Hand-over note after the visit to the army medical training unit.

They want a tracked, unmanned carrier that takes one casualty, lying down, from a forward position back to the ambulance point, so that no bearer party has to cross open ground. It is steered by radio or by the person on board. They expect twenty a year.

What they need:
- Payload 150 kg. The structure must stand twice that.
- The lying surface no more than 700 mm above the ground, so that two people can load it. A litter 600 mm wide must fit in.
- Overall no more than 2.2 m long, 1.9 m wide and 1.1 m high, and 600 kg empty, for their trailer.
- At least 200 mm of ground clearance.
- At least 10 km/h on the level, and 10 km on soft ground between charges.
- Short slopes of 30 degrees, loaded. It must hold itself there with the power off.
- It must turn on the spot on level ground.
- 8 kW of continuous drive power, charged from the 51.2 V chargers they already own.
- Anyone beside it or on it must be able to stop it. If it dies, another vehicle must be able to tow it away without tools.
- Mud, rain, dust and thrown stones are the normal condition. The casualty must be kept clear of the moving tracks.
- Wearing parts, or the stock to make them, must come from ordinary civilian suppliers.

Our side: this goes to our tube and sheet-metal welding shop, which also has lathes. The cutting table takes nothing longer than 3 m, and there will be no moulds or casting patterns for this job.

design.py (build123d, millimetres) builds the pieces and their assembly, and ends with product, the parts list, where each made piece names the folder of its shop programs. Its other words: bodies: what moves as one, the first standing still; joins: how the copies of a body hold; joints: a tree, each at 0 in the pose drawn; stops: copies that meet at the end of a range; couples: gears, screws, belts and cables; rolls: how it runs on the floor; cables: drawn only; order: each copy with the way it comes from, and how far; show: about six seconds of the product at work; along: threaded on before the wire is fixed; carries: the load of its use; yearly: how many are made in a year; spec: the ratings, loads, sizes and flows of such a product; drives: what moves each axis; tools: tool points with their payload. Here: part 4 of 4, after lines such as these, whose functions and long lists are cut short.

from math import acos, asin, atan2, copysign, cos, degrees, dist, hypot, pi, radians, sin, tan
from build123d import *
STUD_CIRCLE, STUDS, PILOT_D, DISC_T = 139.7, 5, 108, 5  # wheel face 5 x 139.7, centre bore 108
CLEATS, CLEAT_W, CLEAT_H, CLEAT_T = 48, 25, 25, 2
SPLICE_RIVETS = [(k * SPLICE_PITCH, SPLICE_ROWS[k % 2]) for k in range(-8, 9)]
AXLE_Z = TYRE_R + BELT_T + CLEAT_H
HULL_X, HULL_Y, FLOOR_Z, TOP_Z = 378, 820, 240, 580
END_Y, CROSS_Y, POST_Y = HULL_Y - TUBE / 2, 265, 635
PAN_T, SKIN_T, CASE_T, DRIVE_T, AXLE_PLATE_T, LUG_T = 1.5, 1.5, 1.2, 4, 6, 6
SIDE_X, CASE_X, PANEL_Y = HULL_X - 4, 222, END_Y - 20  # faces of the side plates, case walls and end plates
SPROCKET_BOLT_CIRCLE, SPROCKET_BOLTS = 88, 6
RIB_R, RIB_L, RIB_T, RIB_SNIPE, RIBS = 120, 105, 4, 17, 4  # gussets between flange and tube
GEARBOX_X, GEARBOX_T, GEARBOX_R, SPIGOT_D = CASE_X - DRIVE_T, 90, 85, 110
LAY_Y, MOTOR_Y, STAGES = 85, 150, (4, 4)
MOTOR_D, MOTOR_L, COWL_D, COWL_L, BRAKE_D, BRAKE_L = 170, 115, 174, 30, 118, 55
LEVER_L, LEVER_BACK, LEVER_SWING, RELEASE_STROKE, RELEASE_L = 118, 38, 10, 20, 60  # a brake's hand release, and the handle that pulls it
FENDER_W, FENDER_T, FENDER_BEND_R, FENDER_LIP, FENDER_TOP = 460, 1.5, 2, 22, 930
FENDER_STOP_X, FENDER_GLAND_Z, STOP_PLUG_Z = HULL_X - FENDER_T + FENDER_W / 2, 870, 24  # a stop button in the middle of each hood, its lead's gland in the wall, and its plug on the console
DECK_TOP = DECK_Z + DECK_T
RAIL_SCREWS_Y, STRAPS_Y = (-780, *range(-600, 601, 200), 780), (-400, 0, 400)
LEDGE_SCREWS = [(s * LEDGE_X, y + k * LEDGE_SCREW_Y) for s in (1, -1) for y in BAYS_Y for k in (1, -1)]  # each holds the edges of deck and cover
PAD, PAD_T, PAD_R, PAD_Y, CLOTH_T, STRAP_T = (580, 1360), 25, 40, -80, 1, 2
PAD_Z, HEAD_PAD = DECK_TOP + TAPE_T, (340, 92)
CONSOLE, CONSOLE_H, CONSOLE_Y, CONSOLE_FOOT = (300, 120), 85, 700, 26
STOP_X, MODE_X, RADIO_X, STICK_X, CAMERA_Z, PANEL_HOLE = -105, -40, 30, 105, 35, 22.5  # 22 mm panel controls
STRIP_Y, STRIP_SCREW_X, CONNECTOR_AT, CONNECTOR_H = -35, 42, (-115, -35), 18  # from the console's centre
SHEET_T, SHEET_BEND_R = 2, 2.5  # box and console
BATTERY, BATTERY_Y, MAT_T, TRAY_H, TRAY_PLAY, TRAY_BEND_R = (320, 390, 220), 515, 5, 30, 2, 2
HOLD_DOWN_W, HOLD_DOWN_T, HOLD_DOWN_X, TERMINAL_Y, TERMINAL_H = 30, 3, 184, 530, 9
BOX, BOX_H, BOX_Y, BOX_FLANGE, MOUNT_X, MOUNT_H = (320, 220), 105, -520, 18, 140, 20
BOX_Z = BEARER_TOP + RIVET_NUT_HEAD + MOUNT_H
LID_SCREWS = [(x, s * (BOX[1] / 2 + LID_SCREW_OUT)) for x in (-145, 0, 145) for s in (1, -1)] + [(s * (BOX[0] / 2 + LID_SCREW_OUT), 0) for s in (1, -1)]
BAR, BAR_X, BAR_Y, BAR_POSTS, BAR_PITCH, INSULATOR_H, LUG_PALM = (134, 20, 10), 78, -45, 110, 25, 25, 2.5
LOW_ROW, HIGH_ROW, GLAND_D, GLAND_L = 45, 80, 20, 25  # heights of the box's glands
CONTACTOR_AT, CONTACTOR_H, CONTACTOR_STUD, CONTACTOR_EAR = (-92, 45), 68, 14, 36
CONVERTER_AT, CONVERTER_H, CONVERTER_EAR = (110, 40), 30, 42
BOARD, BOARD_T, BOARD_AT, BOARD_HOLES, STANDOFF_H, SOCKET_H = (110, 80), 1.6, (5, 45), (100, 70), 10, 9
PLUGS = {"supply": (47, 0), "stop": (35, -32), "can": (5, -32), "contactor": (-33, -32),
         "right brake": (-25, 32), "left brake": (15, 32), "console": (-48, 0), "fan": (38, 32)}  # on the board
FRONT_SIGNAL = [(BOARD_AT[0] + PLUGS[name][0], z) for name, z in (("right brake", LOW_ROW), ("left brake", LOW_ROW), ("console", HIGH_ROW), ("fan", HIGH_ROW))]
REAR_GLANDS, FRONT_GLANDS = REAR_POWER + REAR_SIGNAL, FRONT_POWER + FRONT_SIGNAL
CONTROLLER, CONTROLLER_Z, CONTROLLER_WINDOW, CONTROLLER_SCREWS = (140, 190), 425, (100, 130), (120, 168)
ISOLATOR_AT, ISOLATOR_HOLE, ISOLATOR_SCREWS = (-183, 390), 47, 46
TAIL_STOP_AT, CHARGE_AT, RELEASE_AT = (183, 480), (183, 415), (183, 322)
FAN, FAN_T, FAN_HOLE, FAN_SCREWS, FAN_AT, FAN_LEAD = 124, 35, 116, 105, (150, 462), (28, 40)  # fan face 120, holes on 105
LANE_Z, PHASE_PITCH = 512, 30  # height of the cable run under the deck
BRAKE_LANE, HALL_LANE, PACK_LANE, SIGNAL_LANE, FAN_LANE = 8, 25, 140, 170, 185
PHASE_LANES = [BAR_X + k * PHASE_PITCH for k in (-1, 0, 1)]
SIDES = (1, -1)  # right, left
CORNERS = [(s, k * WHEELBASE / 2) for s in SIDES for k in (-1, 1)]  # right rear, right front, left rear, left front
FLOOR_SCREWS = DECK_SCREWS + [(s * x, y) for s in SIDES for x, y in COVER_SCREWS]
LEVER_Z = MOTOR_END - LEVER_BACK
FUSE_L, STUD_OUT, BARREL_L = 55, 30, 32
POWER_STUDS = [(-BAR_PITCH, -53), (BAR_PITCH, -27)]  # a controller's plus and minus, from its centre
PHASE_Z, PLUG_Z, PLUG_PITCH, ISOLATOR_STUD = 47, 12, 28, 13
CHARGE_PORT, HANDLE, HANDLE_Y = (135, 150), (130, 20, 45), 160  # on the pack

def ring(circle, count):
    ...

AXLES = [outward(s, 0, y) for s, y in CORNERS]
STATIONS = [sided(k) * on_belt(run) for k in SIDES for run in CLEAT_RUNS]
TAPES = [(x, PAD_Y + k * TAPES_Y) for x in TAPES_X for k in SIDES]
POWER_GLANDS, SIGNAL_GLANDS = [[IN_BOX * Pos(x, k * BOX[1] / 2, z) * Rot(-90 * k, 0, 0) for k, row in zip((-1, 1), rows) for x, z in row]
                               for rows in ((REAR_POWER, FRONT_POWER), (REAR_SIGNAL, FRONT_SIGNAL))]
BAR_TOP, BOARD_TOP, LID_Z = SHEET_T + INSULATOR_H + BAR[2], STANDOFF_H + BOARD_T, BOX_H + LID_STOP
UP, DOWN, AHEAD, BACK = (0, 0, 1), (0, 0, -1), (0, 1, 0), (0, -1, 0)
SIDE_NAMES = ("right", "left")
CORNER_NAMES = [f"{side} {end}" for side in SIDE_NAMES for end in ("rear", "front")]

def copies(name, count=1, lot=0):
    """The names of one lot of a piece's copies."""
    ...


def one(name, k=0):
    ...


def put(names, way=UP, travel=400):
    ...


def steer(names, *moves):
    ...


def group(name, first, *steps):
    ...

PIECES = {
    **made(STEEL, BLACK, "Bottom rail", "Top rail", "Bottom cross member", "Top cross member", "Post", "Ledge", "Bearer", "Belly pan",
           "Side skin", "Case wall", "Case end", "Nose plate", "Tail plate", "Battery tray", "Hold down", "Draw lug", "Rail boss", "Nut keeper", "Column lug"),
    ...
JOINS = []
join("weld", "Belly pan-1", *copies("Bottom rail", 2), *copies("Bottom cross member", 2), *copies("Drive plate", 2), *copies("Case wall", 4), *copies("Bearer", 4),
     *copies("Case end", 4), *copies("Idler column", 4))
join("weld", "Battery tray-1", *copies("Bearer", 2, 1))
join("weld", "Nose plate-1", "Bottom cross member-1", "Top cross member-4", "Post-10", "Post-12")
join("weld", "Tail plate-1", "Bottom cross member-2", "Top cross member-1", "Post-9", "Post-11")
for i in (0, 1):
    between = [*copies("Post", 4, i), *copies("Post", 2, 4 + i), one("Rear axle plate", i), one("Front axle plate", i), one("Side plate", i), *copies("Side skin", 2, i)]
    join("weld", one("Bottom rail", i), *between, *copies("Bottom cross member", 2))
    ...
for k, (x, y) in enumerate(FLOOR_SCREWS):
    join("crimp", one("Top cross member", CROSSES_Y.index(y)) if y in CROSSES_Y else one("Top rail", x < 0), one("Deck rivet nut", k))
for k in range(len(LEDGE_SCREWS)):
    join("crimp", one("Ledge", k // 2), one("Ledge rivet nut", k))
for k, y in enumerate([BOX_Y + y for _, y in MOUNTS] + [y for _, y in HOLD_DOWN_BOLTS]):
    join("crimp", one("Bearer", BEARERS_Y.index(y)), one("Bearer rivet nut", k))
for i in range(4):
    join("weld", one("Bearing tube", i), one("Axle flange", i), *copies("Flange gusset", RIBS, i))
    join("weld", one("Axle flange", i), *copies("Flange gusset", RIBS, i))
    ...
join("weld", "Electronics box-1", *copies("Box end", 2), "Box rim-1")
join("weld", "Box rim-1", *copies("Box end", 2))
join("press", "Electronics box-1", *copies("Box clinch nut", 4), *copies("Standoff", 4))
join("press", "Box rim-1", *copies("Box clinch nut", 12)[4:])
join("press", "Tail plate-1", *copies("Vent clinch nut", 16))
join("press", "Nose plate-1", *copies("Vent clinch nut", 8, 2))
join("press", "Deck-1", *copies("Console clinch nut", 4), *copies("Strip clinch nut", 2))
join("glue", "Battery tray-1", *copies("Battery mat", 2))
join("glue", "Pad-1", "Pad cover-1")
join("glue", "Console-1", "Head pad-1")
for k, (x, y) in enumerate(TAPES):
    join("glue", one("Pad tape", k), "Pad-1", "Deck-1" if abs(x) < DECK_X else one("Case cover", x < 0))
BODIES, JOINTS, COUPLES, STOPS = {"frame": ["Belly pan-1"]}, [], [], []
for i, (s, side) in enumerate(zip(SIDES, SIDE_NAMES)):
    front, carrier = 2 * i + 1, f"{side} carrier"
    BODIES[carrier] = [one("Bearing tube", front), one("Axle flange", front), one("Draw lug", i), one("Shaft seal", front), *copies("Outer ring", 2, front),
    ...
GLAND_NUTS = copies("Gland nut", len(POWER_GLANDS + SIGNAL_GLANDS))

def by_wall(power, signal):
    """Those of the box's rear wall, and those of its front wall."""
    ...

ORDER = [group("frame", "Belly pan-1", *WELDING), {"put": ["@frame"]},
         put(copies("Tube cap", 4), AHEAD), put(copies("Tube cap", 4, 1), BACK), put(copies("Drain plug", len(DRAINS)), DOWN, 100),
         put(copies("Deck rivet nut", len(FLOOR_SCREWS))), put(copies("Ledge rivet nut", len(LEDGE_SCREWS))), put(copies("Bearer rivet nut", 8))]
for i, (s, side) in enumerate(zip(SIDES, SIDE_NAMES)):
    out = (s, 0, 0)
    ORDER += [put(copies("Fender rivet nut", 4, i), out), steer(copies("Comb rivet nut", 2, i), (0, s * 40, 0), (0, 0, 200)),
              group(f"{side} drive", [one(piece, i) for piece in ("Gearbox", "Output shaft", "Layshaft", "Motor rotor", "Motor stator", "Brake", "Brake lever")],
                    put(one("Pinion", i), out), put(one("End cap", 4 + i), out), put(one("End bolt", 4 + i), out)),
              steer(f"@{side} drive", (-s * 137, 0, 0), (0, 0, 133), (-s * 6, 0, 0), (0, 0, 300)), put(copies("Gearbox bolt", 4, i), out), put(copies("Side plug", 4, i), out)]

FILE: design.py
for k, ((s, y), name) in enumerate(zip(CORNERS, CORNER_NAMES)):
    out, inward = (s, 0, 0), (-s, 0, 0)
    wheel_side = inward if y > 0 else out
    lift = lambda names, back: steer(names, (-s * back, 0, 0), (0, 0, 400))
    # The spacer goes in before the axle, and backs the outer bearing's inner ring while the axle is pressed through
    ORDER += [group(f"{name} axle", one("Stub axle", k), put(one("Wheel hub", k), out), put(copies("Wheel stud", STUDS, k), inward, 450)),
              group(f"{name} housing", one("Bearing tube", k), put(one("Axle flange", k), inward),
                    *[put(rib, (AXLES[k] * Rot(0, 0, 45) * at).x_axis.direction, 200) for rib, at in zip(copies("Flange gusset", RIBS, k), ring(0, RIBS))],
                    *([put(one("Draw lug", k // 2), out)] if y > 0 else [])),
              group(f"{name} unit", f"@{name} housing", put([one("Outer ring", 2 * k + 1), one("Inner ring", 2 * k + 1)], out), put(one("Circlip", k), out),
                    put(one("Shaft seal", k), out), put(one("Bearing spacer", k), inward), put(f"@{name} axle", out), put([one("Outer ring", 2 * k), one("Inner ring", 2 * k)], inward)),
              group(f"{name} sprocket", one("Sprocket hub", k), put(one("Chain wheel", k), wheel_side), put(copies("Sprocket bolt", SPROCKET_BOLTS, k), wheel_side)),
              steer(copies("Nut bar", 2, k), (0, copysign(85, -y), 0), (-s * 60, 0, 0), (0, 0, 400)), put(f"@{name} sprocket"), put(f"@{name} unit", out),
              put(copies("Flange washer", 4, k), out), put(copies("Flange bolt", 4, k), out), lift(one("End cap", k), 10), lift(one("End bolt", k), 120), lift(one("Wall plug", k), 60),
              group(f"{name} hanger", one("Column cap", k), put(one("Lift washer", k)), put(one("Lift screw", k)), put(one("Lift nut", k), DOWN), put(one("Idler block", k), DOWN)),
              group(f"{name} bolt", one("Idler bolt", k), put([one("Idler race", k), one("Idler sprocket", k)], inward), put(one("Short spacer", k), inward)),
              group(f"{name} tensioner", f"@{name} hanger", put(f"@{name} bolt", out)),
              steer(f"@{name} tensioner", (0, 0, 138), (-s * 4 * (y < 0), 0, 20), (0, 0, 300)), put(one("Cap bolt", k))]
for i, (s, side) in enumerate(zip(SIDES, SIDE_NAMES)):
    ORDER += [*[put(nut, (s, 0, 0)) for nut in copies("Draw nut", 2, i)], put(one("Draw screw", i), AHEAD),
              *[{"put": [one(chain, i)], "in_place": "wound"} for chain in ("Rear chain", "Front chain")],
              steer(one("Cable comb", i), (0, s * 20, 0), (0, 0, 200)), *[steer(copies(name, 2, i), (0, s * 40, 0), (0, 0, 200)) for name in ("Comb sleeve", "Comb washer", "Comb screw")]]
ORDER += [put(copies("Battery mat", 2)), put("Battery-1"), put(copies("Hold down", 2)), put(copies("Hold down bolt", 4)), put(["Fuse-1", "Terminal lug-1"]), put(copies("Terminal bolt", 2)),
          put(copies("Terminal boot", 2)), put([*copies("Motor controller", 2), *copies("Air outlet", 4), "Isolator-1", "Stop button-2", "Charge socket-1"], BACK),
          *[put([one("Release body", i), one("Release handle", i)], BACK) for i in (0, 1)], put(copies("Fan", 2), AHEAD), put(copies("Fan screw", 8), AHEAD),
          put([*copies("Controller bolt", 8), *copies("Isolator screw", 4), *copies("Outlet screw", 16)], BACK),
          steer(copies("Isolator nut", 4), (0, 80, 0), (40, 0, 0), (0, 0, 400)), steer([*copies("Controller nut", 8), *copies("Panel nut", 9)[5:]], (0, 80, 0), (0, 0, 400)),
          put(copies("Rubber mount", 4)),
          group("shell", "Electronics box-1", *[put(one("Box end", i), (s, 0, 0)) for i, s in enumerate(SIDES)], put("Box rim-1")),
          group("box", "@shell", put([*copies("Box clinch nut", 4), *copies("Standoff", 4)], DOWN, 200), put(copies("Box clinch nut", 12)[4:]),
                *[put(names, way) for names, way in zip(by_wall(copies("Power gland", len(POWER_GLANDS)), copies("Signal gland", len(SIGNAL_GLANDS))), (BACK, AHEAD))],
                *[steer(names, (0, y, 0), (0, 0, 200)) for names, y in zip(by_wall(GLAND_NUTS[:len(POWER_GLANDS)], GLAND_NUTS[len(POWER_GLANDS):]), (20, -20))],
                put(copies("Insulator", 4)), put(copies("Insulator screw", 4), DOWN), put(copies("Busbar", 2)), put([*copies("Busbar screw", 4), *copies("Busbar lug", 6)]), put(copies("Busbar bolt", 6)),
                put(["Contactor-1", "Converter-1", "Vehicle board-1"]), put([*copies("Box screw", 4), *copies("Board screw", 4)]), put("Precharge resistor-1"),
                put(copies("Contactor lug", 2)), put(copies("Contactor nut", 2))),
          put("@box"), put(copies("Mount screw", 4)), put("Box gasket-1"), put("Box lid-1"), put(copies("Lid screw", len(LID_SCREWS))),
          put(["Deck gasket-1", *copies("Case gasket", 2)]),
          group("deck", "Deck-1", put([*copies("Console clinch nut", 4), *copies("Strip clinch nut", 2)], DOWN), put("Deck connector-1"), put("Connector nut-1", DOWN),
                put("Terminal strip-1"), put(copies("Strip screw", 2))),
          put("@deck"), put(copies("Case cover", 2)), put(copies("Cover plug", 2)), put(copies("Deck screw", len(FLOOR_SCREWS) - 2 * len(STRAPS_Y))),
          put(copies("Ledge washer", len(LEDGE_SCREWS))), put(copies("Ledge screw", len(LEDGE_SCREWS))),
          group("console", "Console-1", put(["Stop button-1", "Mode switch-1", "Radio-1", "Joystick-1"]), put("Camera-1", AHEAD), put(copies("Panel nut", 4), DOWN),
                steer("Panel nut-5", (0, -34, 0), (0, 0, -200)),
                *[put(one("Stop connector", i), (s, 0, 0)) for i, s in enumerate(SIDES)],
                *[steer(one("Panel nut", 9 + i), (-s * 34, 0, 0), (0, 0, -200)) for i, s in enumerate(SIDES)]),
          put("@console"), put(copies("Console screw", 4)), put("Head pad-1"), put(copies("Pad tape", len(TAPES))),
          group("pad", "Pad-1", put("Pad cover-1")), put("@pad"), put(copies("Strap", 3)), put(copies("Strap screw", 6))]
for i, (s, side) in enumerate(zip(SIDES, SIDE_NAMES)):
    out, inward = (s, 0, 0), (-s, 0, 0)
    lacing = [put(copies("Belt splice", 2, i), out, 500)]
    lacing += [put(copies("Splice rivet", 2 * len(SPLICE_RIVETS), 2 * i + k), way, 200) for k, way in enumerate((DOWN, UP))]
    lacing += [put(copies("Cleat", CLEATS, i), out, 500), put(copies("Guide", CLEATS, 2 * i), (1, 0, 0)), put(copies("Guide", CLEATS, 2 * i + 1), (-1, 0, 0))]
    for k, station in enumerate(STATIONS):
        inside, across = station.z_axis.direction, station.x_axis.direction
        lacing += [put(copies("Cleat bolt", 4, CLEATS * i + k), -inside, 200)]
        lacing += [steer(copies("Cleat nut", 2, 2 * (CLEATS * i + k) + edge), inside * 20, across * way) for edge, way in enumerate((-200, 200))]
    ORDER += [group(f"{side} brackets", one("Fender rail", i), put(copies("Fender arm", 4, i)), put(copies("Fender upright", 4, i), DOWN),
                    put(copies("Crush sleeve", 12, i), inward), put(copies("Fender gusset", 4, i), DOWN, 600)),
              group(f"{side} skin", one("Fender wall", i), put(one("Fender hood", i), UP, 600)),
              group(f"{side} fender", f"@{side} skin", put(f"@{side} brackets", DOWN, 600),
                    put(one("Signal gland", len(SIGNAL_GLANDS) + i), out, 600), put(one("Gland nut", len(GLAND_NUTS) + i), inward),
                    put(one("Stop button", 2 + i)), put(one("Panel nut", 11 + i), DOWN)),
              steer(f"@{side} fender", (s * 5, 0, 0), (0, 0, 600)), put(copies("Fender washer", 8, i), out, 600), put(copies("Fender bolt", 8, i), out, 600),
              put(one("Grip", i), inward, 200), put(copies("Grip washer", 2, i), out, 600), put(copies("Grip bolt", 2, i), out, 600),
              group(f"{side} track", [one("Rim", 2 * i), one("Tyre", 2 * i)], put([one("Rim", 2 * i + 1), one("Tyre", 2 * i + 1)], out),
                    *[{"put": [belt], "in_place": "wound"} for belt in copies("Belt", 2, i)], *lacing),
              put(f"@{side} track", out, 600), put(copies("Wheel nut", 2 * STUDS, i), out)]


def lead(d, colour, *corners, bend=3.2, ends=("frame", "frame")):
    """A cable through these corners, each bent to a radius of so many diameters; ends are the bodies that hold its two ends."""
    points = [Vector(p) for p in corners]
    ways = [(b - a).normalized() for a, b in zip(points, points[1:])]
    through = [(points[0], ways[0])]
    for corner, before, after in zip(points[1:], ways, ways[1:]):
        back = bend * d * tan(radians(before.get_angle(after)) / 2)
        through += [(corner - before * back, before), (corner + after * back, after)]
    through.append((points[-1], ways[-1]))
    bodies = [ends[0], *["frame"] * (len(through) - 2), ends[1]]
    return {"d": d, "finish": f"{colour} rubber", "through": [[body, list(at), list(way)] for body, (at, way) in zip(bodies, through)]}


def in_box(x, y, z):
    return x, BOX_Y + y, BOX_Z + z


def plug(name, z=BOARD_TOP + SOCKET_H):
    return in_box(BOARD_AT[0] + PLUGS[name][0], BOARD_AT[1] + PLUGS[name][1], z)


def in_console(x, y, z):
    return x, CONSOLE_Y + y, DECK_TOP + z


STUD_Y, STOP_Y = -PANEL_Y - SKIN_T + STUD_OUT, -PANEL_Y - SKIN_T + BARREL_L
REAR_TIP, FRONT_TIP = BOX_Y - BOX[1] / 2 - GLAND_L, BOX_Y + BOX[1] / 2 + GLAND_L
LOW_Z, HIGH_Z, SIGNAL_Z, RISE_Y = BOX_Z + LOW_ROW, BOX_Z + HIGH_ROW, CONTROLLER_Z + PLUG_Z, -CROSS_Y - 77
FEED_X, CAN_X, LOOP_X = [x for x, z in REAR_GLANDS[4:]]
CONSOLE_GLAND_X, FAN_GLAND_X = [x for x, z in FRONT_SIGNAL[2:]]
STRIP_TOP, BARREL_END, FAN_Y = 16, CONSOLE_H - BARREL_L, PANEL_Y + SKIN_T

(CONTACTOR_X, CONTACTOR_Y), (CONVERTER_X, CONVERTER_Y), CONVERTER_TOP = CONTACTOR_AT, CONVERTER_AT, SHEET_T + CONVERTER_H

# 51.2 V rail, 300 A peak: battery + > fuse > isolator > contactor (precharge resistor across it) > plus bar > both controllers > minus bar > battery -.
#   50 mm2 to the bars, 25 mm2 to each controller (set to draw 150 A at most) and in each phase (set to 250 A at most). The charge socket leads to the pack's own port.
# 12 V rail, 10 A from a 15 A converter, fed after the isolator > vehicle board (J1), which makes 5 V for the joystick and 3.3 V for its controller.
#   A 4 A branch feeds radio and camera (J7), both motor controllers' logic (J3) and both fans (J8), which run while the isolator is on.
# Stop loop, 12 V 4.5 A: board > console, right fender and left fender stop buttons (J7) > tail stop button (J2) > coils of the contactor (J4) and both brakes (J5, J6), each with its MOSFET.
#   Each brake's release switch comes back on its own plug; the board won't drive while a release handle is out. No two plugs on the board are alike.
#   In driving, the controllers ramp the speed down before the brakes close. The brakes alone stop it at 0.6 g, under the 0.85 g that would tip it.
# Motors: one controller each, three phases and a lead for the Hall sensors and thermistor; both controllers hang on the board's CAN (J3).
# Joystick, mode switch and radio reach the board through the terminal strip, the deck connector and one 12-core lead (J7); the camera feeds the radio.
CABLES = [
    lead(13, "red", (-PACK_LANE, TERMINAL_Y - FUSE_L - 11, LANE_Z), (-PACK_LANE, -420, LANE_Z), (ISOLATOR_AT[0], -560, LANE_Z),
         (ISOLATOR_AT[0], -705, ISOLATOR_AT[1] + ISOLATOR_STUD), (ISOLATOR_AT[0], STUD_Y, ISOLATOR_AT[1] + ISOLATOR_STUD)),
    lead(13, "red", (ISOLATOR_AT[0], STUD_Y, ISOLATOR_AT[1] - ISOLATOR_STUD), (ISOLATOR_AT[0], STUD_Y + 28, ISOLATOR_AT[1] - ISOLATOR_STUD),
         (FEED_X, REAR_TIP - 28, HIGH_Z), in_box(FEED_X, CONTACTOR_Y - 7, HIGH_ROW)),
    lead(13, "red", in_box(-BAR_X, CONTACTOR_Y - 7, HIGH_ROW), in_box(-BAR_X, CONTACTOR_Y - 33, HIGH_ROW), in_box(-BAR_X, BAR_Y + 5, BAR_TOP + LUG_PALM + 8)),
    lead(13, "black", in_box(BAR_X, BAR_Y + 7, LOW_ROW), (BAR_X, RISE_Y, LOW_Z), (PACK_LANE, RISE_Y, LANE_Z), (PACK_LANE, TERMINAL_Y - 10, LANE_Z)),
    lead(8, "orange", (CHARGE_AT[0], STOP_Y, CHARGE_AT[1]), (CHARGE_AT[0], -470, CHARGE_AT[1]), (SIGNAL_LANE, RISE_Y, LANE_Z),
         (SIGNAL_LANE, TERMINAL_Y + 30, LANE_Z), (CHARGE_PORT[0], TERMINAL_Y + 90, LANE_Z), (CHARGE_PORT[0], BATTERY_Y + CHARGE_PORT[1] - 15, LANE_Z)),
    lead(6, "grey", (BAR_X + PLUG_PITCH, STUD_Y, SIGNAL_Z), (BAR_X + PLUG_PITCH, STUD_Y + 20, SIGNAL_Z), (CAN_X, REAR_TIP - 20, HIGH_Z), in_box(CAN_X, -60, HIGH_ROW), plug("can", HIGH_ROW), plug("can")),
    lead(6, "grey", *[(s * (BAR_X - PLUG_PITCH), STUD_Y + out, SIGNAL_Z) for s, out in ((1, 0), (1, 22), (-1, 22), (-1, 0))]),
    lead(6, "yellow", (TAIL_STOP_AT[0], STOP_Y, TAIL_STOP_AT[1]), (TAIL_STOP_AT[0], STOP_Y + 20, TAIL_STOP_AT[1]), (LOOP_X, REAR_TIP - 20, HIGH_Z),
         in_box(LOOP_X, -60, HIGH_ROW), plug("stop", HIGH_ROW), plug("stop")),
    lead(8, "grey", plug("console"), plug("console", HIGH_ROW), (CONSOLE_GLAND_X, FRONT_TIP + 28, HIGH_Z), (-SIGNAL_LANE, RISE_Y + 10, LANE_Z),
         *[(x, CONSOLE_Y + y, LANE_Z) for x, y in ((-SIGNAL_LANE, 45), (CONNECTOR_AT[0], 45), CONNECTOR_AT)],  # slack to lift the deck and unplug it
         in_console(*CONNECTOR_AT, -BARREL_L)),
    lead(8, "grey", in_console(*CONNECTOR_AT, CONNECTOR_H), in_console(*CONNECTOR_AT, 46), in_console(-70, STRIP_Y, 46), in_console(-34, STRIP_Y, STRIP_TOP + 3)),
    lead(6, "grey", plug("fan"), plug("fan", HIGH_ROW), (FAN_GLAND_X, FRONT_TIP + 20, HIGH_Z), (FAN_LANE, FRONT_TIP + 20, HIGH_Z), (FAN_LANE, RISE_Y + 20, HIGH_Z), (FAN_LANE, RISE_Y + 20, LANE_Z),
         (FAN_LANE, 700, LANE_Z), *[(FAN_AT[0] + FAN_LEAD[0], y, FAN_AT[1] + FAN_LEAD[1]) for y in (740, FAN_Y)]),
    lead(6, "grey", *[(s * (FAN_AT[0] - FAN_LEAD[0]), FAN_Y - back, FAN_AT[1] - FAN_LEAD[1]) for s, back in ((1, 0), (1, 25), (-1, 25), (-1, 0))]),
    lead(3, "red", in_box(FEED_X, CONTACTOR_Y, SHEET_T + CONTACTOR_H + 16), in_box(FEED_X, CONTACTOR_Y, BOX_H - 7), in_box(CONVERTER_X - 15, CONVERTER_Y - 20, BOX_H - 7),
         in_box(CONVERTER_X - 15, CONVERTER_Y - 20, CONVERTER_TOP)),
    lead(3, "black", in_box(BAR_X + BAR_PITCH, BAR_Y, BAR_TOP + LUG_PALM + 5.3), in_box(BAR_X + BAR_PITCH, BAR_Y, 62), in_box(CONVERTER_X + 15, CONVERTER_Y - 20, 62),
         in_box(CONVERTER_X + 15, CONVERTER_Y - 20, CONVERTER_TOP)),
    lead(5, "red", in_box(CONVERTER_X, CONVERTER_Y + 20, CONVERTER_TOP), in_box(CONVERTER_X, CONVERTER_Y + 20, 62), plug("supply", 62), plug("supply")),
    lead(4, "blue", in_box(CONTACTOR_X + 32, CONTACTOR_Y - 12, SHEET_T + LOW_ROW), in_box(CONTACTOR_X + 40, CONTACTOR_Y - 12, SHEET_T + LOW_ROW), plug("contactor", SHEET_T + LOW_ROW), plug("contactor")),
    lead(4, "grey", in_console(0, CONSOLE[1] / 2 - BARREL_L, CAMERA_Z), in_console(0, 12, CAMERA_Z), in_console(RADIO_X - 4, 4, BARREL_END - 2)),
]
for x, way in ((STOP_X, -24), (MODE_X, -8), (RADIO_X, 8), (STICK_X, 24)):
    CABLES.append(lead(4, "grey", in_console(x, 0, BARREL_END), in_console(x, 0, BARREL_END - 16), in_console(way, STRIP_Y, STRIP_TOP + 16), in_console(way, STRIP_Y, STRIP_TOP)))
for s, side in zip(SIDES, SIDE_NAMES):
    for bar, colour, (x, z) in zip((-1, 1), ("red", "black"), POWER_STUDS):
        stud, gland = (s * BAR_X + x, CONTROLLER_Z + z), bar * BAR_X + s * BAR_PITCH
        CABLES.append(lead(10, colour, (stud[0], STUD_Y, stud[1]), (stud[0], STUD_Y + 24, stud[1]), (gland, REAR_TIP - 24, LOW_Z), in_box(gland, BAR_Y - 7, LOW_ROW)))
    for x, colour in zip(PHASE_LANES, ("yellow", "green", "blue")):
        CABLES.append(lead(10, colour, (s * x, STUD_Y, CONTROLLER_Z + PHASE_Z), (s * x, -620, CONTROLLER_Z + PHASE_Z), (s * x, -480, LANE_Z), (s * x, s * MOTOR_Y - 6, LANE_Z)))
    CABLES.append(lead(6, "grey", (s * BAR_X, STUD_Y, SIGNAL_Z), (s * BAR_X, -620, SIGNAL_Z), (s * HALL_LANE, -520, SIGNAL_Z), (s * HALL_LANE, -400, LANE_Z), (s * HALL_LANE, s * MOTOR_Y - 6, LANE_Z)))
    gland = plug(f"{side} brake")[0]
    CABLES.append(lead(6, "blue", plug(f"{side} brake"), plug(f"{side} brake", LOW_ROW), (gland, FRONT_TIP + 22, LOW_Z), (-s * BRAKE_LANE, RISE_Y + 15, LANE_Z),
                       (-s * BRAKE_LANE, s * MOTOR_Y, LANE_Z), (-s * BRAKE_LANE, s * MOTOR_Y, AXLE_Z + BRAKE_D / 2 + 12)))
    pulls = [(s * RELEASE_AT[0], y, RELEASE_AT[1]) for y in (RELEASE_L - 10 - PANEL_Y - SKIN_T, -420)]
    pulls += [(s * x, y, AXLE_Z - LEVER_L) for x, y in ((110, -280), (110, s * MOTOR_Y), (GEARBOX_X + LEVER_Z + 6, s * MOTOR_Y))]
    CABLES.append(lead(6, "black", *pulls, bend=10, ends=(f"{side} release", f"{side} brake lever")))
    # The fender button's lead is bonded to the casualty's side of the fender wall, away from the track
    CABLES.append(lead(4, "yellow", (s * FENDER_STOP_X, 0, FENDER_TOP + FENDER_T / 2 - BARREL_L), (s * FENDER_STOP_X, 0, FENDER_GLAND_Z),
                       (s * (HULL_X - 26), 0, FENDER_GLAND_Z), (s * (HULL_X - 3), 0, FENDER_GLAND_Z - 110),
                       *[(s * (HULL_X - 3), y, DECK_TOP + STOP_PLUG_Z) for y in (0, CONSOLE_Y)],
                       in_console(s * (CONSOLE[0] / 2 + CONNECTOR_H), 0, STOP_PLUG_Z)))
    CABLES.append(lead(4, "yellow", in_console(s * (CONSOLE[0] / 2 - BARREL_L), 0, STOP_PLUG_Z), in_console(s * 95, 0, STOP_PLUG_Z),
                       in_console(s * 60, STRIP_Y, 10), in_console(s * (STRIP_SCREW_X - 6), STRIP_Y, 10)))

product = {
    "name": "Tracked casualty evacuation carrier",
    "yearly": 20,
    "pieces": PIECES,
    "bodies": BODIES,
    "joins": JOINS,
    "joints": JOINTS,
    "stops": STOPS,
    "couples": COUPLES,
    # 9.5 N m rated and 25 N m peak at the motor, 48:1 at 85%, rounded down; 83 rpm is 12 km/h
    "drives": [{"joint": f"{side} rear wheel", "by": [one("Motor stator", i), one("Motor rotor", i)], "rated": 380, "peak": 1000, "speed": 500, "brake": True}
               for i, side in enumerate(SIDE_NAMES)],
    "rolls": {"along": list(AHEAD), "wheels": [[f"{CORNER_NAMES[k]} wheel", one("Tyre", k)] for k in (0, 2)]},
    "tools": [{"on": "Deck-1", "at": [0, 0, PAD_Z + PAD_T], "payload_kg": 150}],
    "carries": [{"on": ["Deck-1", *copies("Case cover", 2)], "newtons": 1500}],
    "cables": CABLES,
    "order": ORDER,
    "show": [{"move": {"roll": 2400}, "seconds": 3}, {"move": {"roll": 0}, "seconds": 3}],
    "spec": {"grams": 516000, "size": [1680, 1920, 963], "volts": 51.2, "watts": 8000},
}
